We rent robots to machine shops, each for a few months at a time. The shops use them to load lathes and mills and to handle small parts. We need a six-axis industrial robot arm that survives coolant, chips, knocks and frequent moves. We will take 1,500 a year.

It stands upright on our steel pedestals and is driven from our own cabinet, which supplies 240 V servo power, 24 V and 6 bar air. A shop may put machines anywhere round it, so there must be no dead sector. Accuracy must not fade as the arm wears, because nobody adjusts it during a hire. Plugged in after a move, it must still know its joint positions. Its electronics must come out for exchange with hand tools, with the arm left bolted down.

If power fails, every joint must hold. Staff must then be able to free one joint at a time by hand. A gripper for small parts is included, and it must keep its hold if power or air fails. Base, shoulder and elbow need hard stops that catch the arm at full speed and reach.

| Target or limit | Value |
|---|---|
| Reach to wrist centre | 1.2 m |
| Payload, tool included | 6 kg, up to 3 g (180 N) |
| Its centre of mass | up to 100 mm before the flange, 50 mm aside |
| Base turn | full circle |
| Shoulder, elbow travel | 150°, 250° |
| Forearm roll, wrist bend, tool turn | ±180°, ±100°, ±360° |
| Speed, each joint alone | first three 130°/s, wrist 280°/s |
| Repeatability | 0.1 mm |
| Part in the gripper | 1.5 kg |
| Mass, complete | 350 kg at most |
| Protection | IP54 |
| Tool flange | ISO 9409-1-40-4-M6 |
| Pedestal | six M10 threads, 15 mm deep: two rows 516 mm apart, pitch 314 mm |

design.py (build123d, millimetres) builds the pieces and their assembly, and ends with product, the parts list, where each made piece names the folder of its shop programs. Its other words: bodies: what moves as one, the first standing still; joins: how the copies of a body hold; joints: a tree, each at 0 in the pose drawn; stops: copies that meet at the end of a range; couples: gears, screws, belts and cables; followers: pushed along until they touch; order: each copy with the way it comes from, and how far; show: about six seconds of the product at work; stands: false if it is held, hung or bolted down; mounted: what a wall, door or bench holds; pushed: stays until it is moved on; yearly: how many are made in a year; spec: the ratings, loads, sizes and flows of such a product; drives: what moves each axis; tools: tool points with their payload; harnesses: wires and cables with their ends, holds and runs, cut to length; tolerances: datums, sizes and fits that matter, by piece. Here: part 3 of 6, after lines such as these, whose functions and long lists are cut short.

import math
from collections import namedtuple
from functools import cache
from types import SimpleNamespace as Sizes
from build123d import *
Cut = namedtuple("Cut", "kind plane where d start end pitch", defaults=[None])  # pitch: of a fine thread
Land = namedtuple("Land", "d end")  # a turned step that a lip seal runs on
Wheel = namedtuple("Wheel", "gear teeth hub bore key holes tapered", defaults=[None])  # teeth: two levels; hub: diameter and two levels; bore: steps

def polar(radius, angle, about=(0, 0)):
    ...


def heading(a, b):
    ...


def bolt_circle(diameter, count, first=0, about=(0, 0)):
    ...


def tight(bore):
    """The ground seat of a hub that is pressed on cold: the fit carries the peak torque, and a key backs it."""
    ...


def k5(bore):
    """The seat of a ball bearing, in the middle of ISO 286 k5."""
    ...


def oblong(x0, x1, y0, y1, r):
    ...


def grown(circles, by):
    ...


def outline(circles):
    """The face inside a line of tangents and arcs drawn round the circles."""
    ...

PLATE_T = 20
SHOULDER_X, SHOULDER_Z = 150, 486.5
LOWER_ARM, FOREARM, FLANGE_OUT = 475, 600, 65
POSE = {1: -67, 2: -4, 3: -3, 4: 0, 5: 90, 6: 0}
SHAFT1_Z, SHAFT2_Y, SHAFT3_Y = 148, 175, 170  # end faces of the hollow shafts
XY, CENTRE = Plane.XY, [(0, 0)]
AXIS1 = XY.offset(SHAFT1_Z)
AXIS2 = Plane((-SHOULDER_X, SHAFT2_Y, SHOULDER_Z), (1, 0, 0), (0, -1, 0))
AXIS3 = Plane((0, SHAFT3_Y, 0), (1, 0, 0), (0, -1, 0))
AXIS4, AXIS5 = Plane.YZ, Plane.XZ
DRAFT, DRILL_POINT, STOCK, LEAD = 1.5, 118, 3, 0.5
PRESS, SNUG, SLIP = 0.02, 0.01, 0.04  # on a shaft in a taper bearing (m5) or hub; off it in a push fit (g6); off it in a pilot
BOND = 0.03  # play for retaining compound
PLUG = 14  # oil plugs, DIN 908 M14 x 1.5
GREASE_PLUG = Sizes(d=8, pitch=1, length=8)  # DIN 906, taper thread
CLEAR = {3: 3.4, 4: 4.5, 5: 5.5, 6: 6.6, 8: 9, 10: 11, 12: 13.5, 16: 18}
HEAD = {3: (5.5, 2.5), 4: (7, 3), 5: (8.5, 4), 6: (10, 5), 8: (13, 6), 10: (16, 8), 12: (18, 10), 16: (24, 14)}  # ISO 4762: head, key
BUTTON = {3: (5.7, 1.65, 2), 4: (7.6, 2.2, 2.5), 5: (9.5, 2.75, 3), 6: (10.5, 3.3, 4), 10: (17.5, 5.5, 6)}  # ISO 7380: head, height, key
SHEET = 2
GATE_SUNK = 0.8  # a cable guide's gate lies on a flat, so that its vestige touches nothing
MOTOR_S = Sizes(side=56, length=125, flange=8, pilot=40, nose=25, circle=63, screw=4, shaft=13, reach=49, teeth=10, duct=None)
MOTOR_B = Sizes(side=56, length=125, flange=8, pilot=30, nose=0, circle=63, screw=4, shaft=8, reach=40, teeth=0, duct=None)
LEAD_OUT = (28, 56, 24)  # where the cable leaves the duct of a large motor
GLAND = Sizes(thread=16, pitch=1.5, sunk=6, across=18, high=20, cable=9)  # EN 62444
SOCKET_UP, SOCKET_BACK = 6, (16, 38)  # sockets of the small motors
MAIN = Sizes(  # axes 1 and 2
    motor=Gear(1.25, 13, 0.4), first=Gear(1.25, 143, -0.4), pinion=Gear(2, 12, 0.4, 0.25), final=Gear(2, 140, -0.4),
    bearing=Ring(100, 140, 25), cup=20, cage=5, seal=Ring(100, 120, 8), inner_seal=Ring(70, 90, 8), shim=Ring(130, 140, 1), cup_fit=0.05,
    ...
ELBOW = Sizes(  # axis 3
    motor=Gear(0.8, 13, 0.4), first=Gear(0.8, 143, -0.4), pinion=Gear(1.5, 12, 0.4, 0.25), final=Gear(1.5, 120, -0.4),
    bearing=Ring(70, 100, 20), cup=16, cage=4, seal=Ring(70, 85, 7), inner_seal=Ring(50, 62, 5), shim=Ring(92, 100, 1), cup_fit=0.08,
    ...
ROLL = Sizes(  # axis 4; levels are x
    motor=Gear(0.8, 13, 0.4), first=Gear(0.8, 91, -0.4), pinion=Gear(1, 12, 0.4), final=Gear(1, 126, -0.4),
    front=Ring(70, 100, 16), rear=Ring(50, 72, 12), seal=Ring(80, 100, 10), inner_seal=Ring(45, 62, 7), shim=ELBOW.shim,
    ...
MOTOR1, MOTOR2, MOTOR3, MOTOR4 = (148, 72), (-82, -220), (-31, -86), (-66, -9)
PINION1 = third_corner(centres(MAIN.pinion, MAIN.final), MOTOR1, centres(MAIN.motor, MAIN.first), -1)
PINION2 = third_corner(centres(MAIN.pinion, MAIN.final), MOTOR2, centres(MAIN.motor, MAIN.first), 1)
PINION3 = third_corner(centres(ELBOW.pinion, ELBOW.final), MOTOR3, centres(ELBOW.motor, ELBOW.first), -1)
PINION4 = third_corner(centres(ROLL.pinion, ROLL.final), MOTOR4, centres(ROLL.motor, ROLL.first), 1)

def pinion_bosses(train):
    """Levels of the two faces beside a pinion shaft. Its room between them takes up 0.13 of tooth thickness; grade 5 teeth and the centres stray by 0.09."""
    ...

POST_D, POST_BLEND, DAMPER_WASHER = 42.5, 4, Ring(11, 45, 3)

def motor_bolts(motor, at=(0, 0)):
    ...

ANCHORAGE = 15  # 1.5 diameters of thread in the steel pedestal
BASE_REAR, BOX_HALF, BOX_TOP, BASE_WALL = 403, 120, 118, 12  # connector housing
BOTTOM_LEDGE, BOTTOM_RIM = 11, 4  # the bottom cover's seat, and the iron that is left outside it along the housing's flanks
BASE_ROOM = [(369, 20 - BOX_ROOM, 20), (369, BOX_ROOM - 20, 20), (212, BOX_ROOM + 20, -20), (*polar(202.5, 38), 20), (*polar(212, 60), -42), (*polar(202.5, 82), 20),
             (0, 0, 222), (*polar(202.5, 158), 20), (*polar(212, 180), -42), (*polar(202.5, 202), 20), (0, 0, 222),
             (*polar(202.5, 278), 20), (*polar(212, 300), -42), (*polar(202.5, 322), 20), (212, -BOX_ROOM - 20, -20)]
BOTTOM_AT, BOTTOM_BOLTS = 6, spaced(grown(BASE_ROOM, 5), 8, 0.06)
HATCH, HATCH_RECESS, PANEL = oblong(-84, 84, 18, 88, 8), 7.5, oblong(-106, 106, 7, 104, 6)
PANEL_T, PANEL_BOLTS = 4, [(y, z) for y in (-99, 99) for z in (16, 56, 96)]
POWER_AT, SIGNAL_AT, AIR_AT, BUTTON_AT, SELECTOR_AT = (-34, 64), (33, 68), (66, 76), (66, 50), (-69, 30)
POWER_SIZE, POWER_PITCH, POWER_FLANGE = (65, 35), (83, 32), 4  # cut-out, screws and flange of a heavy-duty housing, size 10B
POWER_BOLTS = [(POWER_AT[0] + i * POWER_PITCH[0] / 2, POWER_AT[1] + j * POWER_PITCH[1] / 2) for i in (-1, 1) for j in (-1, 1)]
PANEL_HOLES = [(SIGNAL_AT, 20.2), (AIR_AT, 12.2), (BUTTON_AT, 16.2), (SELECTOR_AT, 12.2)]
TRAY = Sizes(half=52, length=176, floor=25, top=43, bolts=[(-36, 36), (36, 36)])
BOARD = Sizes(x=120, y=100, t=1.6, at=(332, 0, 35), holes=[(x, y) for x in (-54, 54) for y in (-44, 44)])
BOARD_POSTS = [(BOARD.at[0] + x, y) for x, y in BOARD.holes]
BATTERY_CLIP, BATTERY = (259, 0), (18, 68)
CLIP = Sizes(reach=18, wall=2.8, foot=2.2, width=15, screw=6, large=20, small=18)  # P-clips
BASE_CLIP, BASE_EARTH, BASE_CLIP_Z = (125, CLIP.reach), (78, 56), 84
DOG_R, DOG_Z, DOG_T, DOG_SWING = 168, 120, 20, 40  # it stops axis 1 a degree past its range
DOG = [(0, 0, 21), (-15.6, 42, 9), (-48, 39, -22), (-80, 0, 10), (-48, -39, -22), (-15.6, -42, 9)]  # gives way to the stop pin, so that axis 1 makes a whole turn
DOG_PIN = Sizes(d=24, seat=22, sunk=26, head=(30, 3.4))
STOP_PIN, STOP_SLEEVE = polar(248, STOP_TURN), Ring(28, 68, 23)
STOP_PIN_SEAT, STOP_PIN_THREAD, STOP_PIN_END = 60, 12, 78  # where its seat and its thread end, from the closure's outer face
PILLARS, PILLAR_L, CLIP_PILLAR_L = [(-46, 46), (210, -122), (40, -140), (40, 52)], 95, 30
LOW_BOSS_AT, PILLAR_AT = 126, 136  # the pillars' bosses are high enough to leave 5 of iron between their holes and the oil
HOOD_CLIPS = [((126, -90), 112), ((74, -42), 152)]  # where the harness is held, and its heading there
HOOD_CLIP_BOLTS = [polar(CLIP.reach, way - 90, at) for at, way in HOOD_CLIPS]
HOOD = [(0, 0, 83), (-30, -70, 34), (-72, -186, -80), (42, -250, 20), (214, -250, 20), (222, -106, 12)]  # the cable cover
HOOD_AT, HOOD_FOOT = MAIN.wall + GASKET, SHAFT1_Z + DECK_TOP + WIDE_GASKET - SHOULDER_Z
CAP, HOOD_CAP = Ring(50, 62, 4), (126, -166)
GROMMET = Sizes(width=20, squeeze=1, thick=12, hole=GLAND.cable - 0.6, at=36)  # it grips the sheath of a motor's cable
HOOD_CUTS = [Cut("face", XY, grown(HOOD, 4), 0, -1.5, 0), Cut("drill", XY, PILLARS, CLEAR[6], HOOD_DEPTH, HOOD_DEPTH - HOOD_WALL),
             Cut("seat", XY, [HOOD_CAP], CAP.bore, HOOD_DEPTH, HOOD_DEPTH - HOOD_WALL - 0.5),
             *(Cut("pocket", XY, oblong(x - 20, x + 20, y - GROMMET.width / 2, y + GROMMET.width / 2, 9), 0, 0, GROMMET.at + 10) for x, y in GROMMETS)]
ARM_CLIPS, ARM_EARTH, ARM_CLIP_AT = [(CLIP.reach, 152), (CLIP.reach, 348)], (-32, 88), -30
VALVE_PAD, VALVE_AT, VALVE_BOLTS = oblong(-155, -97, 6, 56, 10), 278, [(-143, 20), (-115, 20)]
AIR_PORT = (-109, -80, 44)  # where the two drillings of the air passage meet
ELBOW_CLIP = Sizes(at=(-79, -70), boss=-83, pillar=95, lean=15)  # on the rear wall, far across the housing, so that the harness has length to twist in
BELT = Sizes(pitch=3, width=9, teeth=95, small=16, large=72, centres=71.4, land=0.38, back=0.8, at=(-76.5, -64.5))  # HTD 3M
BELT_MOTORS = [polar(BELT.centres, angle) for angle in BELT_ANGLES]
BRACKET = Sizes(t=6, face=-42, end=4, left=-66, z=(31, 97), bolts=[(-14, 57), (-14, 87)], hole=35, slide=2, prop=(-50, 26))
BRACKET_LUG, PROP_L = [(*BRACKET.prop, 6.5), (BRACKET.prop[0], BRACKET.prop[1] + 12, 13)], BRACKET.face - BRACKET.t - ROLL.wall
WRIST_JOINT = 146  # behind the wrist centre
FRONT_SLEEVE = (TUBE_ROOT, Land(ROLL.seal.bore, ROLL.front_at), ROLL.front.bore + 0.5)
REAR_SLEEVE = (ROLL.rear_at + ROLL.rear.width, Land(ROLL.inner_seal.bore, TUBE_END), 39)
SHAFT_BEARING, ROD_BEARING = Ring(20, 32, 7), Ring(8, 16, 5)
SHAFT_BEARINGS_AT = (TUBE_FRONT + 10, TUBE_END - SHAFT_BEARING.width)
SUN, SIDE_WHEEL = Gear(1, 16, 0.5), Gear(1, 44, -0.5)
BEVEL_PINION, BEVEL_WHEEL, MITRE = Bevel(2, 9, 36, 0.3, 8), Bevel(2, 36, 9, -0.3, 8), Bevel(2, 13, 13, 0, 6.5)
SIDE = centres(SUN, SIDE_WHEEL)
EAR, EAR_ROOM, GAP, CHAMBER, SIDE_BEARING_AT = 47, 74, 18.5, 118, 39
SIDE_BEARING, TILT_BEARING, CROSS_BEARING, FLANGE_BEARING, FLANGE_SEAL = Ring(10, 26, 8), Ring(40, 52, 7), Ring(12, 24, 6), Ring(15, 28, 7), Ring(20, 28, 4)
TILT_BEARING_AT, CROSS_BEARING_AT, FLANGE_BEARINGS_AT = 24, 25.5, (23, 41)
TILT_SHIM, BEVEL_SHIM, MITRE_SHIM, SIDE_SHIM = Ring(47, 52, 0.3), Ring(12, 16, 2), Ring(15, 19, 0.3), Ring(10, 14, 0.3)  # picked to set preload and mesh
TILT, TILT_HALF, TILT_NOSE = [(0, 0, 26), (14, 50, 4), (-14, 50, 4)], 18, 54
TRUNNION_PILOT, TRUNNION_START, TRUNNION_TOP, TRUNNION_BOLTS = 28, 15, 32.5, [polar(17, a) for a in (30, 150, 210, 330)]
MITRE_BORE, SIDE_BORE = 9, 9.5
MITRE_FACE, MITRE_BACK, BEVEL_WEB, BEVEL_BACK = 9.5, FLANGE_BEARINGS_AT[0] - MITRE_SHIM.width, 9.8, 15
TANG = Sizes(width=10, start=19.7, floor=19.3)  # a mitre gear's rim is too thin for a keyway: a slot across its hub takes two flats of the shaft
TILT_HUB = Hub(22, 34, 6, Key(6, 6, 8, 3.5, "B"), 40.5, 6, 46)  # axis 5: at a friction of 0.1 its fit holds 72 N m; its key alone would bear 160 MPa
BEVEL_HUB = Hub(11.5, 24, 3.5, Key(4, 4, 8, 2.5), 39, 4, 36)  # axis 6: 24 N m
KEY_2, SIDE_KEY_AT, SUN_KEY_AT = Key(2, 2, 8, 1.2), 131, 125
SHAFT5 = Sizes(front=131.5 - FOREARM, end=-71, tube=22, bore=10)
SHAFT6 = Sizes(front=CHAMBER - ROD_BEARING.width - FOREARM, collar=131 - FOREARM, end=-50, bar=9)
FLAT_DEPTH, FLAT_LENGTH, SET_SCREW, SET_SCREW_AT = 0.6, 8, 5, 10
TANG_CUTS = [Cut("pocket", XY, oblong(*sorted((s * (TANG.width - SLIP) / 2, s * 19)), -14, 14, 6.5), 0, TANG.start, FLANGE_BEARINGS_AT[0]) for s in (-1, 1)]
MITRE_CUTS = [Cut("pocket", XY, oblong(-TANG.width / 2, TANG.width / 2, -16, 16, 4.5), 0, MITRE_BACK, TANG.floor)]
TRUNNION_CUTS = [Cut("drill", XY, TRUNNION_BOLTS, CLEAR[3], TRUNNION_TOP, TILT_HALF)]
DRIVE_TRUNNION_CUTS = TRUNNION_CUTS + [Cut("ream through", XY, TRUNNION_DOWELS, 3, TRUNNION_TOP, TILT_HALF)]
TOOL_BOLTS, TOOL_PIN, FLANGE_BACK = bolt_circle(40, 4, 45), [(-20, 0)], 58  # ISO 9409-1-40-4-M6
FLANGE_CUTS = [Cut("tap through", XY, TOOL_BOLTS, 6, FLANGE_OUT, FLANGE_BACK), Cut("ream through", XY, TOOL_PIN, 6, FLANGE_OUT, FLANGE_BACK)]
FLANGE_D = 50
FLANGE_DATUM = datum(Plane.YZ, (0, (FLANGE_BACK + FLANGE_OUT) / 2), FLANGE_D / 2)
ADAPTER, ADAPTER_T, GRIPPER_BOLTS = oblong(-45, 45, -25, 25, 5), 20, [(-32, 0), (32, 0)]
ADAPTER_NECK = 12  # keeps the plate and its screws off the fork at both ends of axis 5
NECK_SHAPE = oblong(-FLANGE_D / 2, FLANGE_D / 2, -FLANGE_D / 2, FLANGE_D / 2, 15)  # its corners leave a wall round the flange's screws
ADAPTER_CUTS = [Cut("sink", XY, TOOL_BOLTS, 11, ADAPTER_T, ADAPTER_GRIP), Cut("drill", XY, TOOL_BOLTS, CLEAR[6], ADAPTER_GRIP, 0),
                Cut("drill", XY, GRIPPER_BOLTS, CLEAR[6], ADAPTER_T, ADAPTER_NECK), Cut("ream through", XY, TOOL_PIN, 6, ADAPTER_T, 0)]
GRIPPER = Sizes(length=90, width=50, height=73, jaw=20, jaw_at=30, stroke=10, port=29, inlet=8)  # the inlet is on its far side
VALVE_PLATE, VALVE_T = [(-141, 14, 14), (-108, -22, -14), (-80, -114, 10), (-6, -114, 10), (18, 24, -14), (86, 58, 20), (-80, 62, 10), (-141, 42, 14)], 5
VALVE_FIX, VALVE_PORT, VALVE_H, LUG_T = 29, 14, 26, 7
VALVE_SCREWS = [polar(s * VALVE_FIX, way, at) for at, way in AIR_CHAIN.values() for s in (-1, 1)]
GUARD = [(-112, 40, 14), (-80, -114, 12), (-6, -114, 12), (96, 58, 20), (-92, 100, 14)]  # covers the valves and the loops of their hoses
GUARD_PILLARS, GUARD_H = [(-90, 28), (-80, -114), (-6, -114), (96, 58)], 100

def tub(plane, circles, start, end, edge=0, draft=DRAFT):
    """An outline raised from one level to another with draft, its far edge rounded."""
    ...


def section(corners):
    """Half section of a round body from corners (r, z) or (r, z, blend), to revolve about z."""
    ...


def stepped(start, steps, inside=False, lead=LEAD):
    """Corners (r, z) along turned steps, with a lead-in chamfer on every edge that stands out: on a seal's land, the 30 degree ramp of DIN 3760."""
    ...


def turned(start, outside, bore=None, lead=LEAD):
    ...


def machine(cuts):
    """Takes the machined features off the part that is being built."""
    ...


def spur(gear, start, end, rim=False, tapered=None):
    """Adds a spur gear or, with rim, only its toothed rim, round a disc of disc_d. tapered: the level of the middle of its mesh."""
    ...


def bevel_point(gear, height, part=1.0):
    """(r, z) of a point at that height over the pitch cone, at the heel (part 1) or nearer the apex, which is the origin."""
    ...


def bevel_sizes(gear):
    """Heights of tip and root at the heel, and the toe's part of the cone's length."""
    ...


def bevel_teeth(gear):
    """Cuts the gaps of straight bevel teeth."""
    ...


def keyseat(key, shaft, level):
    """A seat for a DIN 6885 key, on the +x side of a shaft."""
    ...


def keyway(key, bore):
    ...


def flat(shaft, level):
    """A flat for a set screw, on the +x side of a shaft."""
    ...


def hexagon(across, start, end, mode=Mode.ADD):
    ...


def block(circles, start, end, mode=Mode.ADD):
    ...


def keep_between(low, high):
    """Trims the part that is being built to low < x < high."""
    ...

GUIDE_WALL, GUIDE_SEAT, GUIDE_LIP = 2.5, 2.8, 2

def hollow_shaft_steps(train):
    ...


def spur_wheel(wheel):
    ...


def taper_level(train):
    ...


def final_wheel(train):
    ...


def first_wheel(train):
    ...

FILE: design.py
ROLL_WHEEL = Wheel(ROLL.final, ROLL.rim, (0, *ROLL.rim), [(ROLL.seat, ROLL.rim[1])], ROLL.wheel_key, [Cut("drill", XY, bolt_circle(93, 8, 22.5), 16, *ROLL.rim)])


def make_main_wheel():
    return spur_wheel(final_wheel(MAIN))


def make_elbow_wheel():
    return spur_wheel(final_wheel(ELBOW))


def make_roll_wheel():
    return spur_wheel(ROLL_WHEEL)


def make_main_first_wheel():
    return spur_wheel(first_wheel(MAIN))


def make_elbow_first_wheel():
    return spur_wheel(first_wheel(ELBOW))


def make_roll_first_wheel():
    return spur_wheel(first_wheel(ROLL))


def pinion_key_at(train):
    return (train.teeth[1] + train.hub_end) / 2


def pinion_steps(train):
    """Needles run straight on the hardened journals; ball bearings are pressed on."""
    journal, seat = train.small.bore if train.travel else k5(train.small.bore), tight(train.hub_bore)
    return pinion_bosses(train)[0] - train.small.width, [(journal, sum(train.teeth) / 2), (seat, train.hub_end), (journal, train.tail)]


def ball_level(train):
    return train.tail + train.travel - train.spring.ball / 2


def spring_hole(train):
    """The spring stands on its floor, and the ball sits in the spring's last coil."""
    spring = train.spring
    seated = math.sqrt((spring.ball / 2) ** 2 - (spring.outer / 2 - spring.wire) ** 2)
    return Cut("sink", XY, CENTRE, spring.hole, train.tail, round(ball_level(train) - seated - spring.fitted, 2))


def pinion_shaft(train):
    with BuildPart() as shaft:
        revolve(turned(*pinion_steps(train)), Axis.Z)
        spur(train.pinion, *train.teeth, tapered=taper_level(train))
        keyseat(train.key, train.hub_bore, pinion_key_at(train))
        if train.travel:
            machine([spring_hole(train)])
    return shaft.part


def coil_spring(size):
    """Drawn as the sleeve that its coils fill."""
    with BuildPart() as spring:
        revolve(turned(0, [(size.outer, size.fitted)], [(size.outer - 2 * size.wire, size.fitted)], 0), Axis.Z)
    return spring.part


def make_backlash_spring():
    return coil_spring(MAIN.spring)


def make_elbow_backlash_spring():
    return coil_spring(ELBOW.spring)


def make_main_pinion_shaft():
    return pinion_shaft(MAIN)


def make_elbow_pinion_shaft():
    return pinion_shaft(ELBOW)


def make_roll_pinion_shaft():
    return pinion_shaft(ROLL)


def cable_guide(train):
    """A moulded liner that keeps the harness off the bore of a hollow shaft; its flange is shut in where the shaft is bolted on."""
    length, r = hollow_shaft_steps(train)[1][-1][1], train.bore / 2 - 0.2
    tip = r - length * math.tan(math.radians(1))
    with BuildPart() as guide:
        revolve(section([(tip - GUIDE_WALL, -length, 1.5), (tip, -length), (r, 0), (r + GUIDE_LIP + 0.2, 0),
                         (r + GUIDE_LIP + 0.2, GUIDE_WALL, 0.5), (r - GUIDE_WALL, GUIDE_WALL, 3)]), Axis.Z)
        keep_between(-train.bore, train.bore / 2 + GUIDE_LIP - GATE_SUNK)  # the gate's flat
    return guide.part


def make_main_cable_guide():
    return cable_guide(MAIN)


def make_elbow_cable_guide():
    return cable_guide(ELBOW)


ROLL_SPACER = (ROLL.front_at + ROLL.front.width, [(79, ROLL.rim[0])], [(70.2, ROLL.rim[0])])


def make_roll_spacer():
    with BuildPart() as spacer:
        revolve(turned(*ROLL_SPACER), Axis.Z)
    return spacer.part


def sleeve_section(start, land, bore):
    return section([(land.d / 2, start), *stepped(start, [land])[2:], *stepped(start, [(bore, land.end)], True)[::-1]])


def make_front_seal_sleeve():
    with BuildPart() as sleeve:
        revolve(sleeve_section(*FRONT_SLEEVE), Axis.Z)
    return sleeve.part


def make_rear_seal_sleeve():
    with BuildPart() as sleeve:
        revolve(sleeve_section(*REAR_SLEEVE), Axis.Z)
    return sleeve.part


# ================================================================ drive of axes 5 and 6
SUN_END, SHAFT5_FLAT, SHAFT6_FLAT = SHAFT5.front + 9.5, BELT.at[0] - SET_SCREW_AT, BELT.at[1] + SET_SCREW_AT
OUTER_SHAFT = [(14.3, SHAFT_BEARINGS_AT[0] - 4), (SHAFT_BEARING.bore, SHAFT_BEARINGS_AT[0] - 1.3), (19, SHAFT_BEARINGS_AT[0]),
               (k5(SHAFT_BEARING.bore), SHAFT_BEARINGS_AT[0] + SHAFT_BEARING.width), (SHAFT5.tube, SHAFT_BEARINGS_AT[1]), (SHAFT_BEARING.bore - SNUG, SHAFT5.end)]
OUTER_SHAFT_BORE = [(SHAFT5.bore, SHAFT5.end - ROD_BEARING.width - 1), (13, SHAFT5.end - ROD_BEARING.width), (ROD_BEARING.outside + BOND, SHAFT5.end)]
INNER_SHAFT = (SHAFT6.front, [(ROD_BEARING.bore - SNUG, CHAMBER - FOREARM), (tight(ROD_BEARING.bore), SHAFT6.collar),
                              (SHAFT6.bar, SHAFT5.end - ROD_BEARING.width - ROLL.end_float), (ROD_BEARING.bore - SNUG, SHAFT6.end)])


def make_outer_drive_shaft():
    with BuildPart() as shaft:
        revolve(turned(SHAFT5.front, OUTER_SHAFT, OUTER_SHAFT_BORE), Axis.Z)
        spur(SUN, SHAFT5.front, SUN_END, rim=True)
        flat(SHAFT_BEARING.bore, SHAFT5_FLAT)
    return shaft.part


def make_inner_drive_shaft():
    with BuildPart() as shaft:
        revolve(turned(*INNER_SHAFT), Axis.Z)
        keyseat(KEY_2, ROD_BEARING.bore, SUN_KEY_AT - FOREARM)
        flat(ROD_BEARING.bore, SHAFT6_FLAT)
    return shaft.part


SIDE_END, SUN_BACK = WRIST_JOINT - 2, SHAFT6.collar + FOREARM
CENTRE_GEAR = Wheel(SUN, (CHAMBER + 3, SUN_BACK), (12, CHAMBER, SUN_BACK), [(ROD_BEARING.bore, SUN_BACK)], KEY_2, [])
SIDE_GEAR = Wheel(SIDE_WHEEL, (CHAMBER + 4, CHAMBER + 12), (18, CHAMBER, SIDE_END), [(SIDE_BORE, SIDE_END)], ROLL.key, [])


def make_centre_gear():
    return spur_wheel(CENTRE_GEAR)


def make_side_wheel():
    """Turned end for end, it meshes with the outer drive shaft instead of the centre gear."""
    return spur_wheel(SIDE_GEAR)


def bevel_rim(gear):
    """Corners of a bevel blank: the tips at toe and heel."""
    tip, _, toe = bevel_sizes(gear)
    return [bevel_point(gear, tip, toe), bevel_point(gear, tip)]


SIDE_SHAFT = [(SIDE_SHIM.outside, SIDE_BEARING_AT - SIDE_SHIM.width), (k5(SIDE_BEARING.bore), SIDE_BEARING_AT + SIDE_BEARING.width),
              (9.8, CHAMBER - SIDE_BEARING.width), (k5(SIDE_BEARING.bore), CHAMBER - LEAD), (tight(SIDE_BORE), SIDE_END)]


def side_shaft_section(steps=SIDE_SHAFT):
    toe, heel = bevel_rim(BEVEL_PINION)
    back = heel[1] + 0.6
    return section([(0, toe[1]), toe, heel, (heel[0], back), (steps[0][0] / 2, back), *stepped(back, steps)[2:], (0, SIDE_END)])


def make_side_shaft():
    with BuildPart() as shaft:
        revolve(side_shaft_section(), Axis.Z)
        bevel_teeth(BEVEL_PINION)
        keyseat(ROLL.key, SIDE_BORE, SIDE_KEY_AT)
    return shaft.part


SIDE_SPACER = (SIDE_BEARING_AT + SIDE_BEARING.width, [(SIDE_BEARING.outside - 0.2, CHAMBER - SIDE_BEARING.width)], [(22, CHAMBER - SIDE_BEARING.width)], 0.3)


def make_side_spacer():
    with BuildPart() as spacer:
        revolve(turned(*SIDE_SPACER), Axis.Z)
    return spacer.part


def bevel_wheel_section(hub, web=BEVEL_WEB):
    (toe, heel), r = bevel_rim(BEVEL_WHEEL), hub.outside / 2
    return section([(r, hub.nose), (r, web), (toe[0], web), toe, heel, (heel[0], BEVEL_BACK - 1), (heel[0] - 1, BEVEL_BACK),
                    *stepped(hub.nose, [(hub.bore, BEVEL_BACK)], True, 0.3)[::-1]])


def puller_cuts(hub):
    """Threads to draw a bevel wheel off; a stud in the shaft's end draws it on."""
    return [Cut("tap through", XY, bolt_circle(hub.puller, 2, 90), 5, BEVEL_BACK, BEVEL_WEB)]


def bevel_wheel(hub):
    with BuildPart() as wheel:
        revolve(bevel_wheel_section(hub), Axis.Z)
        bevel_teeth(BEVEL_WHEEL)
        keyway(hub.key, hub.bore)
        machine(puller_cuts(hub))
    return wheel.part


def make_tilt_wheel():
    return bevel_wheel(TILT_HUB)


def make_bevel_wheel():
    return bevel_wheel(BEVEL_HUB)


def mitre_gear_section(bore=MITRE_BORE):
    """Its tips are turned down at the heel, to pass the bores of the tilt housing."""
    (toe, heel), r, hub = bevel_rim(MITRE), TRUNNION_PILOT / 2 - 0.3, MITRE_SHIM.outside / 2
    return section([(sum(toe) - MITRE_FACE, MITRE_FACE), toe, (r, r * heel[1] / heel[0]), (r, sum(heel) - r), (sum(heel) - 14.7, 14.7), (hub, 14.7, 0.6), (hub, MITRE_BACK),
                    *stepped(MITRE_FACE, [(bore, MITRE_BACK)], True, 0.3)[::-1]])


def make_mitre_gear():
    with BuildPart() as gear:
        revolve(mitre_gear_section(), Axis.Z)
        bevel_teeth(MITRE)
        machine(MITRE_CUTS)
    return gear.part


STUB_START, STUB_SHOULDER, STUB_END = MITRE_FACE + 0.5, SIDE + BEVEL_HUB.nose - BEVEL_SHIM.width, SIDE + BEVEL_BACK - 0.5
INNER_TAP = Cut("tap", XY, CENTRE, 4, STUB_START, STUB_START + 8)
OUTER_TAP, TRUNNION_TAP = (Cut("tap", XY, CENTRE, hub.screw, STUB_END, STUB_END - 2 * hub.screw) for hub in (BEVEL_HUB, TILT_HUB))
TRUNNION = [(TRUNNION_PILOT - SLIP, TILT_HALF), Land(k5(TILT_BEARING.bore), TILT_BEARING_AT + TILT_BEARING.width), (44, TRUNNION_TOP)]
CROSS_TAIL = TRUNNION_START + ROD_BEARING.width  # the cross shaft has a bearing in each trunnion, and its mitre gear between them
DRIVE_TRUNNION = (TRUNNION_START, TRUNNION + [(tight(TILT_HUB.bore), STUB_END)], [(ROD_BEARING.outside + BOND, CROSS_TAIL), (13, CROSS_TAIL + 1), (0, STUB_END)], 0.3)
HOLLOW_TRUNNION = (TRUNNION_START, TRUNNION, [(CROSS_BEARING.outside + BOND, STUB_SHOULDER), (21, TRUNNION_TOP)], 0.3)
CROSS_SHAFT = (-CROSS_TAIL, [(ROD_BEARING.bore - SNUG, 1 - TRUNNION_START), (MITRE_BORE - 0.5, MITRE_FACE), (tight(MITRE_BORE), TANG.start),
                             (MITRE_SHIM.bore, FLANGE_BEARINGS_AT[0]), (MITRE_SHIM.outside, CROSS_BEARING_AT - 0.8), (15.5, CROSS_BEARING_AT),
                             (k5(CROSS_BEARING.bore), STUB_SHOULDER + 1), (tight(BEVEL_HUB.bore), STUB_END)], None, 0.3)
TOOL_FLANGE = (STUB_START, [(tight(MITRE_BORE), TANG.start), (k5(FLANGE_BEARING.bore), FLANGE_BEARINGS_AT[1] + FLANGE_BEARING.width),
                            (FLANGE_SEAL.bore, TILT_NOSE + 1), (32, FLANGE_BACK), (FLANGE_D, FLANGE_OUT)], [(0, FLANGE_OUT - 6), (25, FLANGE_OUT)])
FLANGE_SPACER = (FLANGE_BEARINGS_AT[0] + FLANGE_BEARING.width, [(19, FLANGE_BEARINGS_AT[1])], [(FLANGE_BEARING.bore + 0.2, FLANGE_BEARINGS_AT[1])], 0.3)


def make_flange_spacer():
    """The mitre screw clamps both inner rings on it; picked 0.01 shorter than the housing's shoulder, it sets their preload."""
    with BuildPart() as spacer:
        revolve(turned(*FLANGE_SPACER), Axis.Z)
    return spacer.part


def make_drive_trunnion():
    with BuildPart() as trunnion:
        revolve(turned(*DRIVE_TRUNNION), Axis.Z)
        machine(DRIVE_TRUNNION_CUTS + [TRUNNION_TAP])
        keyseat(TILT_HUB.key, TILT_HUB.bore, TILT_HUB.key_at)
    return trunnion.part


def make_hollow_trunnion():
    with BuildPart() as trunnion:
        revolve(turned(*HOLLOW_TRUNNION), Axis.Z)
        machine(TRUNNION_CUTS)
    return trunnion.part


def make_cross_shaft():
    with BuildPart() as shaft:
        revolve(turned(*CROSS_SHAFT), Axis.Z)
        machine(TANG_CUTS + [OUTER_TAP])
        keyseat(BEVEL_HUB.key, BEVEL_HUB.bore, BEVEL_HUB.key_at)
    return shaft.part


def make_tool_flange():
    with BuildPart() as flange:
        revolve(turned(*TOOL_FLANGE), Axis.Z)
        machine(FLANGE_CUTS + TANG_CUTS + [INNER_TAP, FLANGE_DATUM])
    return flange.part


ADAPTER_PILOT = (25 - SLIP, 4)


def make_gripper_adapter():
    with BuildPart() as adapter:
        block(ADAPTER, ADAPTER_NECK, ADAPTER_T)
        block(NECK_SHAPE, 0, ADAPTER_NECK)
        revolve(turned(-ADAPTER_PILOT[1], [(ADAPTER_PILOT[0], 1)]), Axis.Z)
        machine(ADAPTER_CUTS)
    return adapter.part


# ================================================================ stops
STOP_PIN_HEX, STOP_PIN_COLLAR = 36, -11  # the pin's seat takes the blow, the thread only draws its collar against the closure
STOP_PIN_STEPS = (STOP_PIN_COLLAR - STOP_SLEEVE.width, [(STOP_SLEEVE.bore, STOP_PIN_COLLAR), (43, 0), (STOP_SLEEVE.bore - PRESS, STOP_PIN_SEAT),
                                                        (9.4, STOP_PIN_SEAT + 4), (STOP_PIN_THREAD, STOP_PIN_END)], None, 1.2)
DOG_TOP = DOG_T + 0.6
DOG_PIN_STEPS = (-DOG_PIN.sunk, [(tight(DOG_PIN.seat), 0), (DOG_PIN.d - 2 * SLIP, DOG_TOP), (DOG_PIN.head[0], DOG_TOP + DOG_PIN.head[1])])
DOG_PIN_TAP = Cut("tap", XY, CENTRE, 8, DOG_TOP + DOG_PIN.head[1], DOG_TOP - 8)  # for a puller
DOG_CUTS = [Cut("ream through", XY, CENTRE, DOG_PIN.d, DOG_T, 0)]


def make_stop_dog_pin():
    with BuildPart() as pin:
        revolve(turned(*DOG_PIN_STEPS), Axis.Z)
        machine([DOG_PIN_TAP])
    return pin.part

def make_stop_pin():
    with BuildPart() as pin:
        revolve(turned(*STOP_PIN_STEPS), Axis.Z)
        hexagon(STOP_PIN_HEX, STOP_PIN_STEPS[0], STOP_PIN_END, Mode.INTERSECT)
    return pin.part


def make_stop_dog():
    with BuildPart() as dog:
        extrude(outline(DOG), DOG_T)
        machine(DOG_CUTS)
    return dog.part


# ================================================================ sheet metal and board
def make_bottom_cover():
    with BuildPart() as cover:
        extrude(outline(grown(BASE_ROOM, BOTTOM_LEDGE - 0.5)), SHEET)
        with Locations(*BOTTOM_BOLTS):
            Hole(CLEAR[4] / 2)
    return cover.part


PANEL_CUTS = [Cut("tap through", XY, POWER_BOLTS + TRAY.bolts, 4, PANEL_T, 0)]


def make_connector_plate():
    with BuildPart() as plate:
        with BuildSketch():
            add(outline(PANEL))
            with Locations(POWER_AT):
                RectangleRounded(*POWER_SIZE, 2, mode=Mode.SUBTRACT)
            for at, d in PANEL_HOLES + [(bolt, CLEAR[5]) for bolt in PANEL_BOLTS]:
                with Locations(at):
                    Circle(d / 2, mode=Mode.SUBTRACT)
        extrude(amount=PANEL_T)
        machine(PANEL_CUTS)
    return plate.part


def angle_section(plane, corner, along, up, t):
    """Section of a sheet with one square bend, its inner radius one thickness: outer corner, and the legs' lengths with their signs."""
    (x, y), a, b = corner, math.copysign(t, along), math.copysign(t, up)
    with BuildSketch() as legs:
        with BuildLine():
            Polyline((x, y), (x + along, y), (x + along, y + b), (x + a, y + b), (x + a, y + up), (x, y + up), close=True)
        make_face()
        fillet(legs.vertices().sort_by_distance((x + a, y + b, 0))[0], t)
        fillet(legs.vertices().sort_by_distance((x, y, 0))[0], 2 * t)
    return plane * legs.sketch


def make_board_tray():
    with BuildPart() as tray:
        extrude(angle_section(Plane.XZ, (BASE_REAR, TRAY.floor), -TRAY.length, TRAY.top - TRAY.floor, SHEET), TRAY.half, both=True)
        machine([Cut("drill", Plane.YZ, TRAY.bolts, CLEAR[4], BASE_REAR, BASE_REAR - SHEET), Cut("drill", XY, BOARD_POSTS, CLEAR[3], TRAY.floor + SHEET, TRAY.floor),
                 Cut("drill", XY, [BATTERY_CLIP], CLEAR[6], TRAY.floor + SHEET, TRAY.floor)])
    return tray.part


BRACKET_FOOT = SHAFT3_Y - ELBOW.motor_at
BRACKET_CUTS = [Cut("tap through", AXIS4, [bolt for at in BELT_MOTORS for bolt in motor_bolts(MOTOR_B, at)], MOTOR_B.screw, BRACKET.face, BRACKET.face - BRACKET.t),
                Cut("drill", AXIS4, [BRACKET.prop], CLEAR[5], BRACKET.face, BRACKET.face - BRACKET.t)]


def make_motor_bracket():
    """Carries motors 5 and 6, which slide on their slotted flanges to tension the belts; a pillar props its far end."""
    back = BRACKET.face - BRACKET.t
    with BuildPart() as bracket:
        legs = angle_section(XY.offset(BRACKET.z[0]), (back, BRACKET_FOOT), BRACKET.end - back, BRACKET.left - BRACKET_FOOT, BRACKET.t)
        extrude(legs, BRACKET.z[1] - BRACKET.z[0], dir=(0, 0, 1))
        extrude(AXIS4.offset(back) * outline(BRACKET_LUG), BRACKET.t, dir=(1, 0, 0))
        machine(BRACKET_CUTS + [Cut("drill", AXIS4, BELT_MOTORS, BRACKET.hole, BRACKET.face, back),
                                Cut("drill", AXIS3, BRACKET.bolts, CLEAR[6], ELBOW.motor_at + BRACKET.t, ELBOW.motor_at)])
    return bracket.part


VALVE_CUTS = [Cut("tap through", XY, VALVE_SCREWS, 4, VALVE_T, 0), Cut("tap through", XY, GUARD_PILLARS, 6, VALVE_T, 0)]


def make_valve_plate():
    with BuildPart() as plate:
        extrude(outline(VALVE_PLATE), VALVE_T)
        with Locations(*VALVE_BOLTS):
            Hole(CLEAR[8] / 2)
        with Locations(AIR_PORT[::2]):
            Hole(CLEAR[12] / 2)
        machine(VALVE_CUTS)
    return plate.part


def make_valve_guard():
    """Takes the knocks for the air valves."""
    with BuildPart() as guard:
        extrude(outline(GUARD), SHEET)
        with Locations(*GUARD_PILLARS):
            Hole(CLEAR[6] / 2)
    return guard.part


def make_measurement_board():
    with BuildPart() as board:
        with BuildSketch():
            Rectangle(BOARD.x, BOARD.y)
            with Locations(*BOARD.holes):
                Circle(1.6, mode=Mode.SUBTRACT)
        extrude(amount=BOARD.t)
    return board.part


# ================================================================ bought: fasteners
@cache
def make_cap_screw(d, length):
    head, key = HEAD[d]
    with BuildPart() as screw:
        revolve(section([(0, -length), (0.42 * d, -length), (d / 2, 0.08 * d - length), (d / 2, 0), (head / 2, 0), (head / 2, 0.9 * d), (head / 2 - 0.1 * d, d), (0, d)]),
                Axis.Z)
        hexagon(key, 0.45 * d, d, Mode.SUBTRACT)
    return screw.part


@cache
def make_button_screw(d, length):
    head, high, key = BUTTON[d]
    with BuildPart() as screw:
        revolve(section([(0, -length), (0.42 * d, -length), (d / 2, 0.08 * d - length), (d / 2, 0), (head / 2, 0), (head / 2, 0.2 * high),
                         (0.4 * head, 0.7 * high), (0.27 * head, high), (0, high)]), Axis.Z)
        hexagon(key, 0.35 * high, high, Mode.SUBTRACT)
    return screw.part


def make_set_screw():
    with BuildPart() as screw:
        revolve(turned(-SET_SCREW, [(4, 0)]), Axis.Z)
        hexagon(2, -2, 0, Mode.SUBTRACT)
    return screw.part


def make_oil_plug():
    with BuildPart() as plug:
        revolve(turned(-12, [(PLUG, 0), (19, 3)], None, 0.3), Axis.Z)
        hexagon(6, -4, 3, Mode.SUBTRACT)
    return plug.part


def make_breather():
    with BuildPart() as plug:
        revolve(turned(-7, [(PLUG, 0), (19, 2), (16, 8)], [(8, 5), (0, 8)], 0.3), Axis.Z)
        hexagon(17, 2, 7)
    return plug.part


def make_grease_plug():
    with BuildPart() as plug:
        revolve(turned(-GREASE_PLUG.length, [(GREASE_PLUG.d, 0)]), Axis.Z)
        hexagon(4, -4, 0, Mode.SUBTRACT)
    return plug.part


def make_level_plug():
    with BuildPart() as plug:
        revolve(turned(-8, [(PLUG, 4)], None, 0.3), Axis.Z)
        hexagon(10, 4, 12)
    return plug.part


def make_nut(thread, across, high):
    with BuildPart() as nut:
        hexagon(across, 0, high)
        Hole(thread / 2)
    return nut.part


def make_shim(ring):
    with BuildPart() as shim:
        revolve(turned(0, [(ring.outside - 0.2, ring.width)], [(ring.bore + 0.1, ring.width)], 0), Axis.Z)
    return shim.part


@cache
def make_ring(ring):
    """A washer, sleeve, cell or dowel."""
    with BuildPart() as part:
        revolve(turned(0, [(ring.outside, ring.width)], [(ring.bore, ring.width)], min(LEAD, ring.width / 10)), Axis.Z)
    return part.part


def make_ball(d):
    with BuildPart() as ball:
        Sphere(d / 2)
    return ball.part


def make_circlip(ring):
    """A DIN 471 ring as it sits in its groove."""
    inner, across = ring.groove / 2, (ring.gap + ring.wide) / 2
    down = math.sqrt((inner + ring.lug - ring.hole) ** 2 - across ** 2)
    with BuildPart() as clip:
        with BuildSketch() as blank:
            with Locations((0, 0.2 * ring.b)):
                Circle(inner + 0.8 * ring.b)
            with Locations((-across, -0.6 * inner), (across, -0.6 * inner)):
                Rectangle(ring.wide, inner + ring.lug, align=(Align.CENTER, Align.MAX))
            Circle(inner + ring.lug, mode=Mode.INTERSECT)
            Circle(inner, mode=Mode.SUBTRACT)
            Rectangle(ring.gap, inner + 2 * ring.lug, align=(Align.CENTER, Align.MAX), mode=Mode.SUBTRACT)
            fillet(blank.vertices(), 0.15 * ring.b)
            with Locations((-across, -down), (across, -down)):
                Circle(ring.hole / 2, mode=Mode.SUBTRACT)
        extrude(amount=ring.t)
    return clip.part


@cache
def make_key(key):
    with BuildPart() as part:
        with BuildSketch(Plane.YZ):
            if key.form == "A":
                SlotOverall(key.length, key.width, rotation=90)
            else:
                Rectangle(key.width, key.length)
        extrude(amount=key.height)
    return part.part


@cache
def make_pillar(d, length, stud):
    with BuildPart() as pillar:
        hexagon(HEAD[d][0], 0, length)
        block([(0, 0, d / 2)], -stud, 0)
        with Locations((0, 0, length)):
            Hole(d / 2, 2 * d)
    return pillar.part


# ================================================================ bought: bearings, seals, dampers
@cache
def make_ball_bearing(ring, outer):
    """The outer ring, or the inner ring with its balls drawn as one band."""
    a, b, w = ring.bore / 2, ring.outside / 2, ring.width
    low, high, edge = a + 0.3 * (b - a), b - 0.28 * (b - a), 0.3
    with BuildPart() as part:
        if outer:
            revolve(section([(high, 0), (b - edge, 0), (b, edge), (b, w - edge), (b - edge, w), (high, w), (high, 0.78 * w),
                             (b - 0.16 * (b - a), 0.62 * w), (b - 0.16 * (b - a), 0.38 * w), (high, 0.22 * w)]), Axis.Z)
        else:
            crest = b - 0.16 * (b - a) - 0.02
            revolve(section([(a, edge), (a + edge, 0), (low, 0), (low, 0.23 * w), (high, 0.23 * w), (crest, 0.385 * w), (crest, 0.615 * w),
                             (high, 0.77 * w), (low, 0.77 * w), (low, w), (a + edge, w), (a, w - edge)]), Axis.Z)
    return part.part


@cache
def make_taper_bearing(ring, cup, outer):
    """The cup, its back on z = 0, or the cone with its rollers drawn as one band."""
    a, b, w = ring.bore / 2, ring.outside / 2, ring.width
    small, large = a + 0.58 * (b - a), a + 0.82 * (b - a)
    with BuildPart() as part:
        if outer:
            revolve(section([(small, 0), (b - 1, 0), (b, 1), (b, cup), (large, cup)]), Axis.Z)
        else:
            revolve(section([(a, 0.5), (a + 0.28 * (b - a), 0.5), (a + 0.28 * (b - a), 2), (small + (large - small) * 2 / cup - 0.02, 2), (large - 0.02, cup),
                             (a + 0.48 * (b - a), cup + 1), (a + 0.48 * (b - a), w), (a + 1, w), (a, w - 1)]), Axis.Z)
    return part.part


@cache
def make_shaft_seal(ring):
    """Its air side on z = 0."""
    shape = [(0.93, 0), (1, 0.1), (1, 0.9), (0.93, 1), (0.74, 1), (0.72, 0.28), (0.34, 0.28), (0.4, 0.9), (0.23, 0.95), (0, 0.76), (0, 0.68), (0.2, 0.28), (0.22, 0)]
    with BuildPart() as seal:
        revolve(section([(ring.bore / 2 + r * (ring.outside - ring.bore) / 2, z * ring.width) for r, z in shape]), Axis.Z)
    return seal.part


def make_needle_bearing(ring):
    """Its needles drawn as one band."""
    with BuildPart() as bearing:
        revolve(turned(0, [(ring.outside, ring.width)], [(ring.bore + 1, 2), (ring.bore + 0.03, ring.width - 2), (ring.bore + 1, ring.width)], 0.3), Axis.Z)
    return bearing.part


def make_damper(ring):
    """Its mouth clears the blend at the root of its post."""
    a, b = ring.bore / 2, ring.outside / 2
    with BuildPart() as sleeve:
        revolve(section([(a + POST_BLEND, 0), (b, 0, 2), (b, ring.width, 2), (a, ring.width), (a, POST_BLEND)]), Axis.Z)
    return sleeve.part


def make_buffer(d, high, screw, length, edge):
    with BuildPart() as buffer:
        revolve(section([(0, -length), (screw / 2, -length), (screw / 2, 0), (d / 2, 0), (d / 2, high, edge), (0, high)]), Axis.Z)
    return buffer.part


def make_cap():
    r = CAP.bore / 2 + 0.3
    with BuildPart() as cap:
        revolve(section([(0, 0), (r - 3, 0), (r - 3, -9), (r - 1, -9), (r + 1, -6), (r, -6), (r, 0),
                         (CAP.outside / 2, 0), (CAP.outside / 2, CAP.width, 2.5), (0, CAP.width)]), Axis.Z)
    return cap.part


def make_end_cap():
    with BuildPart() as cap:
        revolve(turned(0, [(FLANGE_BEARING.outside, 6)], [(0, 1.5), (FLANGE_BEARING.outside - 4, 6)]), Axis.Z)
    return cap.part


# ================================================================ bought: servo motors (flange face on z = 0, shaft toward -z)
def motor_inside(motor):
    """Radius of the room in a motor, and the levels where winding, brake and resolver begin and end."""
    return 0.41 * motor.side, [round(part * motor.length) for part in (0.09, 0.58, 0.62, 0.8, 0.84, 0.94)]


def motor_sockets(motor):
    """Mouths of the power and the feedback socket of a small motor."""
    if motor is MOTOR_S:
        return [Pos(0, y, motor.length + SOCKET_UP) for y in (-11, 11)]
    return [Pos(0, motor.side / 2 + SOCKET_UP, motor.length - back) * Rot(-90, 0, 0) for back in SOCKET_BACK]


def make_motor_housing(motor):
    half, (room, levels) = motor.side / 2, motor_inside(motor)
    square, body_end = oblong(-half, half, -half, half, 0.16 * motor.side), round(0.66 * motor.length)
    with BuildPart() as housing:
        block(oblong(-half, half, -half, half, 5), 0, motor.flange)
        if motor.duct:
            wide, high, first, last = motor.duct
            block(grown(square, -3), motor.flange, motor.length - 30)
            for start, end in ((motor.flange, 50), (56, body_end), (body_end + 6, body_end + 16), (body_end + 22, motor.length - 34)):
                block(grown(square, -0.5), start, end)
            add(tub(XY, [(0, 0, half), (14, high - 14, 14), (-14, high - 14, 14)], motor.length - 30, motor.length, 5))
            block(oblong(-wide / 2, wide / 2, half - 10, high, 5), first, last)
            block(oblong(-15, 15, half - 10, high - 8, 5), last, motor.length - 30)
            machine([Cut("sink", Plane.YZ, [LEAD_OUT[1:]], GLAND.thread, LEAD_OUT[0], LEAD_OUT[0] - GLAND.sunk - 3)])
        else:
            block(grown(square, -0.5), motor.flange, motor.length)
            with Locations(*[mouth * Pos(0, 0, -SOCKET_UP) for mouth in motor_sockets(motor)]):
                Box(18, 14, 2 * SOCKET_UP)
        slide = 0 if motor.nose else BRACKET.slide
        for x, y in motor_bolts(motor):  # flutes for the screws, and their holes or slots
            block([(x, y, motor.screw + max(1.2, slide)), (1.5 * x, 1.5 * y, 2.5 * motor.screw)], motor.flange, motor.length, Mode.SUBTRACT)
            block([(x, y + shift, CLEAR[motor.screw] / 2) for shift in sorted({-slide, slide})], 0, motor.flange, Mode.SUBTRACT)
        r = motor.pilot / 2
        nose = [(r, -1.5), (r - 1.2, -1.5), (r - 1.2, -3.6), (r, -3.6), (r, -5.5), (r - 1, -6.5), (0.55 * r, -motor.nose), (0, -motor.nose)]
        revolve(section([(0, 0), (r, 0), *(nose if motor.nose else [(r, -2.5), (0, -2.5)])]), Axis.Z)
        revolve(section([(0, -50), (motor.shaft / 2 + 0.03, -50), (motor.shaft / 2 + 0.03, levels[0]), (room, levels[0]), (room, levels[5] + 1), (0, levels[5] + 1)]),
                Axis.Z, mode=Mode.SUBTRACT)
    return housing.part


def make_motor_rotor(motor, pinion=None):
    (room, z), r = motor_inside(motor), motor.shaft / 2
    end = motor.teeth - motor.reach
    with BuildPart() as rotor:
        revolve(section([(0, end), (r, end), (r, z[0] + 0.1), (0.56 * room, z[0] + 0.1), (0.56 * room, z[1]), (r, z[1]), (r, z[2] - 3), (0.8 * room, z[2] - 3),
                         (0.8 * room, z[2] - 0.1), (r, z[2] - 0.1), (r, z[4]), (0.36 * room, z[4]), (0.36 * room, z[5]), (0, z[5])]), Axis.Z)
        if pinion:
            spur(pinion, -motor.reach, end)
        else:
            with Locations((r, 0, -motor.reach)):
                Box(2 * FLAT_DEPTH, motor.shaft, 2 * motor.reach - 12, mode=Mode.SUBTRACT)
    return rotor.part


def make_motor_part(motor, which):
    """The winding (0), the brake (1) or the resolver (2) of a motor."""
    room, z = motor_inside(motor)
    start, end = z[2 * which:2 * which + 2]
    with BuildPart() as part:
        revolve(turned(start, [(2 * room, end)], [((1.16, 0.7, 0.76)[which] * room, end)]), Axis.Z)
    return part.part


def make_o_ring(motor):
    with BuildPart() as ring:
        Torus(motor.pilot / 2 - 0.6, 0.75)
    return ring.part


def pulley_r(teeth):
    return teeth * BELT.pitch / (2 * math.pi)


def pulley_hub(bore):
    return bore + 10


def make_pulley(teeth, bore):
    """The middle of its teeth on z = 0, its hub toward +z. The small one keeps the belt between its hub and a flange."""
    r, half = pulley_r(teeth) - BELT.land, BELT.width / 2 + 1
    with BuildPart() as pulley:
        with BuildSketch():
            Circle(r)
            with PolarLocations(r - 0.3, teeth):
                Circle(0.95, mode=Mode.SUBTRACT)
        extrude(amount=half, both=True)
        revolve(turned(half - 1, [(bore + 4, half), (pulley_hub(bore), half + 7.5), (bore + 3, half + 8)], None, 0.1), Axis.Z)
        if teeth == BELT.small:
            block([(0, 0, pulley_hub(bore) / 2)], -half - 0.8, -half)
        Hole(bore / 2)
        machine([Cut("drill", Plane.YZ, [(0, SET_SCREW_AT)], 4, pulley_hub(bore), 0)])
    return pulley.part


def make_belt():
    """Round the large pulley at the origin and the small one on +x; teeth on the free runs only."""
    wheels = [(0, 0, pulley_r(BELT.large)), (BELT.centres, 0, pulley_r(BELT.small))]
    normal = math.degrees(math.acos((wheels[0][2] - wheels[1][2]) / BELT.centres))
    with BuildPart() as belt:
        with BuildSketch():
            add(outline(grown(wheels, BELT.back)))
            add(outline(grown(wheels, -BELT.land)), mode=Mode.SUBTRACT)
            with Locations(*[polar(k * BELT.pitch, s * (normal - 90), polar(wheels[0][2] - BELT.land, s * normal)) for s in (-1, 1) for k in range(3, 21)]):
                Circle(0.9)
        extrude(amount=BELT.width / 2, both=True)
    return belt.part


# ================================================================ bought: electrical and air
def make_p_clip(d, size=CLIP):
    """Its screw on the z axis; the bundle runs along y."""
    r = d / 2 + size.wall
    with BuildPart() as clip:
        with BuildSketch(Plane.XZ):
            with Locations((-size.reach, 0)):
                Rectangle(size.reach + size.screw + 1, size.foot, align=Align.MIN)
            with Locations((-size.reach, r)):
                Circle(r)
                Circle(d / 2, mode=Mode.SUBTRACT)
        extrude(amount=size.width / 2, both=True)
        Hole(size.screw / 2 + 0.2)
    return clip.part


def make_edge_bush():
    """Its rounded lip keeps the harness off the edge of the base's bore."""
    r = MAIN.bore / 2 + PRESS
    with BuildPart() as bush:
        revolve(section([(r - 2, 16, 1), (r - 2, -5, 3), (r + 2.4, -5, 1), (r + 2.4, 0), (r, 0), (r, 16, 0.5)]), Axis.Z)
    return bush.part


def make_grommet():
    with BuildPart() as grommet:
        with Locations((0, 0, GROMMET.squeeze)):
            Box(GROMMET.thick, GROMMET.width + 2 * GROMMET.squeeze, GROMMET.at + 10, align=(Align.CENTER, Align.CENTER, Align.MIN))
        with Locations(Plane.YZ * Pos(0, GROMMET.at, 0)):
            Hole(GROMMET.hole / 2)
    return grommet.part


def make_gland():
    """Body and cap nut, drawn as one."""
    with BuildPart() as gland:
        revolve(section([(0, -GLAND.sunk), (GLAND.thread / 2, -GLAND.sunk), (GLAND.thread / 2, GLAND.high, 2.5), (0, GLAND.high)]), Axis.Z)
        hexagon(GLAND.across, 0, 4)
        hexagon(GLAND.across, 7, GLAND.high - 4)
        Hole(GLAND.cable / 2)
    return gland.part


INSERT_BACK, PANEL_PART_BACK = 12, 18


def make_power_socket():
    with BuildPart() as socket:
        block(oblong(-46.5, 46.5, -21.5, 21.5, 4), 0, POWER_FLANGE)
        block(oblong(-36.5, 36.5, -21, 21, 5), POWER_FLANGE, 29)
        Box(POWER_SIZE[0] - 2, POWER_SIZE[1] - 2, 2 * INSERT_BACK)
        with Locations((0, 0, 29)):
            Box(POWER_SIZE[0] - 2, POWER_SIZE[1] - 2, 14, mode=Mode.SUBTRACT)
            with GridLocations(7, 4.6, 7, 6):
                Hole(1.2, 16)
        with GridLocations(*POWER_PITCH, 2, 2):
            Hole(CLEAR[4] / 2)
    return socket.part


def make_panel_part(thread, high, mouth):
    """A socket, button or air union that a nut holds in the connector plate."""
    with BuildPart() as part:
        revolve(turned(-PANEL_PART_BACK, [(thread, 0), (thread + 5, 3), (thread - 1, high)], [(0, 4), (mouth, high)] if mouth else None), Axis.Z)
    return part.part


def make_selector():
    """A rotary switch with its bar knob, drawn as one."""
    with BuildPart() as switch:
        add(make_panel_part(12, 7, 0))
        block([(0, -5, 2.5), (0, 6, 1.5)], 6, 16)
    return switch.part


def make_panel_nut(thread):
    return make_nut(thread, thread + 3, 3)


FITTING_H, USER_SOCKET_SIZE = 16, (9, 10)  # the socket: length of its thread, and height


def make_fitting(hose=6):
    with BuildPart() as fitting:
        revolve(turned(-5, [(6, 0), (hose + 4, FITTING_H - 4), (hose + 2, FITTING_H - 2), (hose + 5, FITTING_H)], [(3, FITTING_H)], 0.3), Axis.Z)
    return fitting.part


def make_silencer():
    with BuildPart() as silencer:
        revolve(turned(-5, [(6, 0), (10, FITTING_H)], [(3, FITTING_H - 2), (0, FITTING_H)]), Axis.Z)
    return silencer.part


def make_user_socket():
    back, high = USER_SOCKET_SIZE
    with BuildPart() as socket:
        revolve(turned(-back, [(8, 0), (9, high)]), Axis.Z)
        hexagon(11, 0, 3)
    return socket.part


def air_unit_ports():
    """The two lugs and two ports of a valve, regulator or filter."""
    block([(-VALVE_FIX, 0, 7), (VALVE_FIX, 0, 7)], 0, LUG_T)
    machine([Cut("drill", XY, [(-VALVE_FIX, 0), (VALVE_FIX, 0)], CLEAR[4], LUG_T, 0), Cut("sink", XY, [(-VALVE_FIX, 0), (VALVE_FIX, 0)], 8, 60, LUG_T),
             Cut("sink", XY, [(-VALVE_PORT, 0), (VALVE_PORT, 0)], 6, VALVE_H, VALVE_H - 7)])


def make_valve():
    with BuildPart() as valve:
        block(oblong(-23, 23, -12, 12, 2), 0, VALVE_H)
        block(oblong(-36, 36, -10, 10, 3), 0, VALVE_H - 6)
        air_unit_ports()
    return valve.part


def make_regulator():
    with BuildPart() as regulator:
        block(oblong(-22, 22, -16, 16, 6), 0, VALVE_H)
        air_unit_ports()
        machine([Cut("sink", XY, CENTRE, 6, VALVE_H, VALVE_H - 7)])
    return regulator.part


def make_gauge():
    with BuildPart() as gauge:
        revolve(turned(-5, [(6, 0), (10, 18), (20, 30)], [(0, 29), (17, 30)]), Axis.Z)
    return gauge.part


def make_air_filter():
    with BuildPart() as air_filter:
        with Locations(Plane.YZ * Pos(0, VALVE_H / 2, 0)):
            Cylinder(16, 84)
        fillet(air_filter.edges().filter_by(GeomType.CIRCLE), 6)
        block(oblong(-50, 50, -20, 20, 1), 0, VALVE_H, Mode.INTERSECT)
        air_unit_ports()
    return air_filter.part


def make_gripper_body():
    with BuildPart() as body:
        block(oblong(-GRIPPER.length / 2, GRIPPER.length / 2, -GRIPPER.width / 2, GRIPPER.width / 2, 4), 0, GRIPPER.height)
        with Locations((0, 0, GRIPPER.height - 9)):  # T-slot of the jaws
            Box(GRIPPER.length, 26.1, 6.1, mode=Mode.SUBTRACT)
        with Locations((0, 0, GRIPPER.height - 3)):
            Box(GRIPPER.length, 16.1, 6, mode=Mode.SUBTRACT)
        machine([Cut("sink", XY, GRIPPER_BOLTS, 6, 0, 12), Cut("sink", Plane.XZ, [(0, GRIPPER.inlet)], 6, -GRIPPER.width / 2, 7 - GRIPPER.width / 2),
                 *(Cut("sink", Plane.YZ, [(0, GRIPPER.port)], 6, s * GRIPPER.length / 2, s * (GRIPPER.length / 2 - 7)) for s in (-1, 1))])
    return body.part


def make_gripper_jaw():
    with BuildPart() as jaw:
        for wide, low, high in ((26, -12, -6), (16, -6, 0.5), (28, 0.5, 13)):
            block(oblong(-GRIPPER.jaw / 2, GRIPPER.jaw / 2, -wide / 2, wide / 2, 1), low, high)
    return jaw.part


# ================================================================ where things are
OVER = Rot(180, 0, 0)
FRAME = Pos(0, 0, ANCHORAGE + PLATE_T)
BASE = FRAME * Rot(0, 0, -POSE[1])
PEDESTAL = BASE * Pos(0, 0, -PLATE_T)
REAR = BASE * Plane.YZ.offset(BASE_REAR).location
J1, J2 = FRAME * AXIS1.location, FRAME * AXIS2.location
ARM_AT = J2 * Rot(0, 0, POSE[2])
UPPER = FRAME * Pos(-SHOULDER_X, 0, SHOULDER_Z) * Rot(0, -POSE[2], 0) * Pos(0, 0, LOWER_ARM) * Rot(0, -POSE[3], 0)
J3, J4 = UPPER * AXIS3.location, UPPER * AXIS4.location
WRIST = UPPER * Pos(-FOREARM, 0, 0)
ALONG = WRIST * AXIS4.location
EARS = [WRIST * AXIS5.location, WRIST * OVER * AXIS5.location]  # left: axis 5, right: axis 6
SIDE_SHAFTS = [WRIST * turn * Pos(0, -SIDE, 0) * AXIS4.location for turn in (Rot(0, 0, 0), OVER)]
CROSS = EARS[1]
TOOL = WRIST * Rot(0, -90 - POSE[5], 0)
HAND = TOOL * Pos(0, 0, FLANGE_OUT + ADAPTER_T)


def up(level):
    return Pos(0, 0, level)


def meshed(turn, at, gear, other_at, other):
    """How far the other gear is turned when it meshes with this one."""
    line = heading(at, other_at)
    return line + 180 - (turn - line) * gear.teeth / other.teeth + 180 / other.teeth


def gear_train(joint, train, turn, pinion, motor, motor_turn):
    """Places of the hollow shaft, the pinion shaft, the rotor and the motor of a joint, and the line of centres of its final stage."""
    second = meshed(turn, (0, 0), train.final, pinion, train.pinion)
    first = meshed(second, pinion, train.first, motor, train.motor)
    seat = joint * Pos(*motor, train.motor_at)
    return Sizes(joint=joint, shaft=joint * Rot(0, 0, turn), pinion=joint * Pos(*pinion) * Rot(0, 0, second), rotor=seat * Rot(0, 0, first),
                 motor=seat * Rot(0, 0, motor_turn), centres=joint * Rot(0, 0, heading((0, 0), pinion)))


A1, A2 = gear_train(J1, MAIN, -POSE[1], PINION1, MOTOR1, 180), gear_train(J2, MAIN, POSE[2], PINION2, MOTOR2, 0)
A3, A4 = gear_train(J3, ELBOW, -POSE[3], PINION3, MOTOR3, -90), gear_train(J4, ROLL, 0, PINION4, MOTOR4, -90)
MAINS = [A1, A2]
BELT_SEATS = [J4 * Pos(*at, BRACKET.face) * Rot(0, 0, 180) for at in BELT_MOTORS]
BELT_ROTORS = [seat * Rot(0, 0, -90) for seat in BELT_SEATS]
SMALL_PULLEYS = [rotor * up(level - BRACKET.face) for rotor, level in zip(BELT_ROTORS, BELT.at)]
SUN_TURN = Rot(0, 0, 4.5 * 360 / SUN.teeth)
LARGE_PULLEYS = [J4 * SUN_TURN * up(BELT.at[0]) * OVER, J4 * SUN_TURN * up(BELT.at[1])]
HOOD_PLACE = J2 * up(HOOD_AT)
SLOPE = heading(HOOD[5], HOOD[0]) - math.degrees(math.acos((HOOD[5][2] - HOOD[0][2]) / math.dist(HOOD[5][:2], HOOD[0][:2])))
RATING_PLACE = (HOOD_PLACE * Rot(0, 0, SLOPE) * Pos(HOOD[0][2], -132, HOOD_CUTS[0].start) * Rot(0, -DRAFT, 0) * up(58) * Plane.YZ.location)
CLIPS = [BASE * Pos(*BASE_CLIP, BASE_CLIP_Z) * Rot(0, 0, 90) * OVER,
         *(J2 * Pos(*bolt, PILLAR_AT + CLIP_PILLAR_L) * Rot(0, 0, way - 90) for bolt, (_, way) in zip(HOOD_CLIP_BOLTS, HOOD_CLIPS)),
         *(ARM_AT * Pos(*clip, ARM_CLIP_AT) * OVER for clip in ARM_CLIPS),
         J4 * Pos(*ELBOW_CLIP.at, ELBOW_CLIP.boss + ELBOW_CLIP.pillar) * Rot(0, 0, ELBOW_CLIP.lean - 90)]
BATTERY_PLACE = BASE * Pos(*BATTERY_CLIP, TRAY.floor + SHEET)
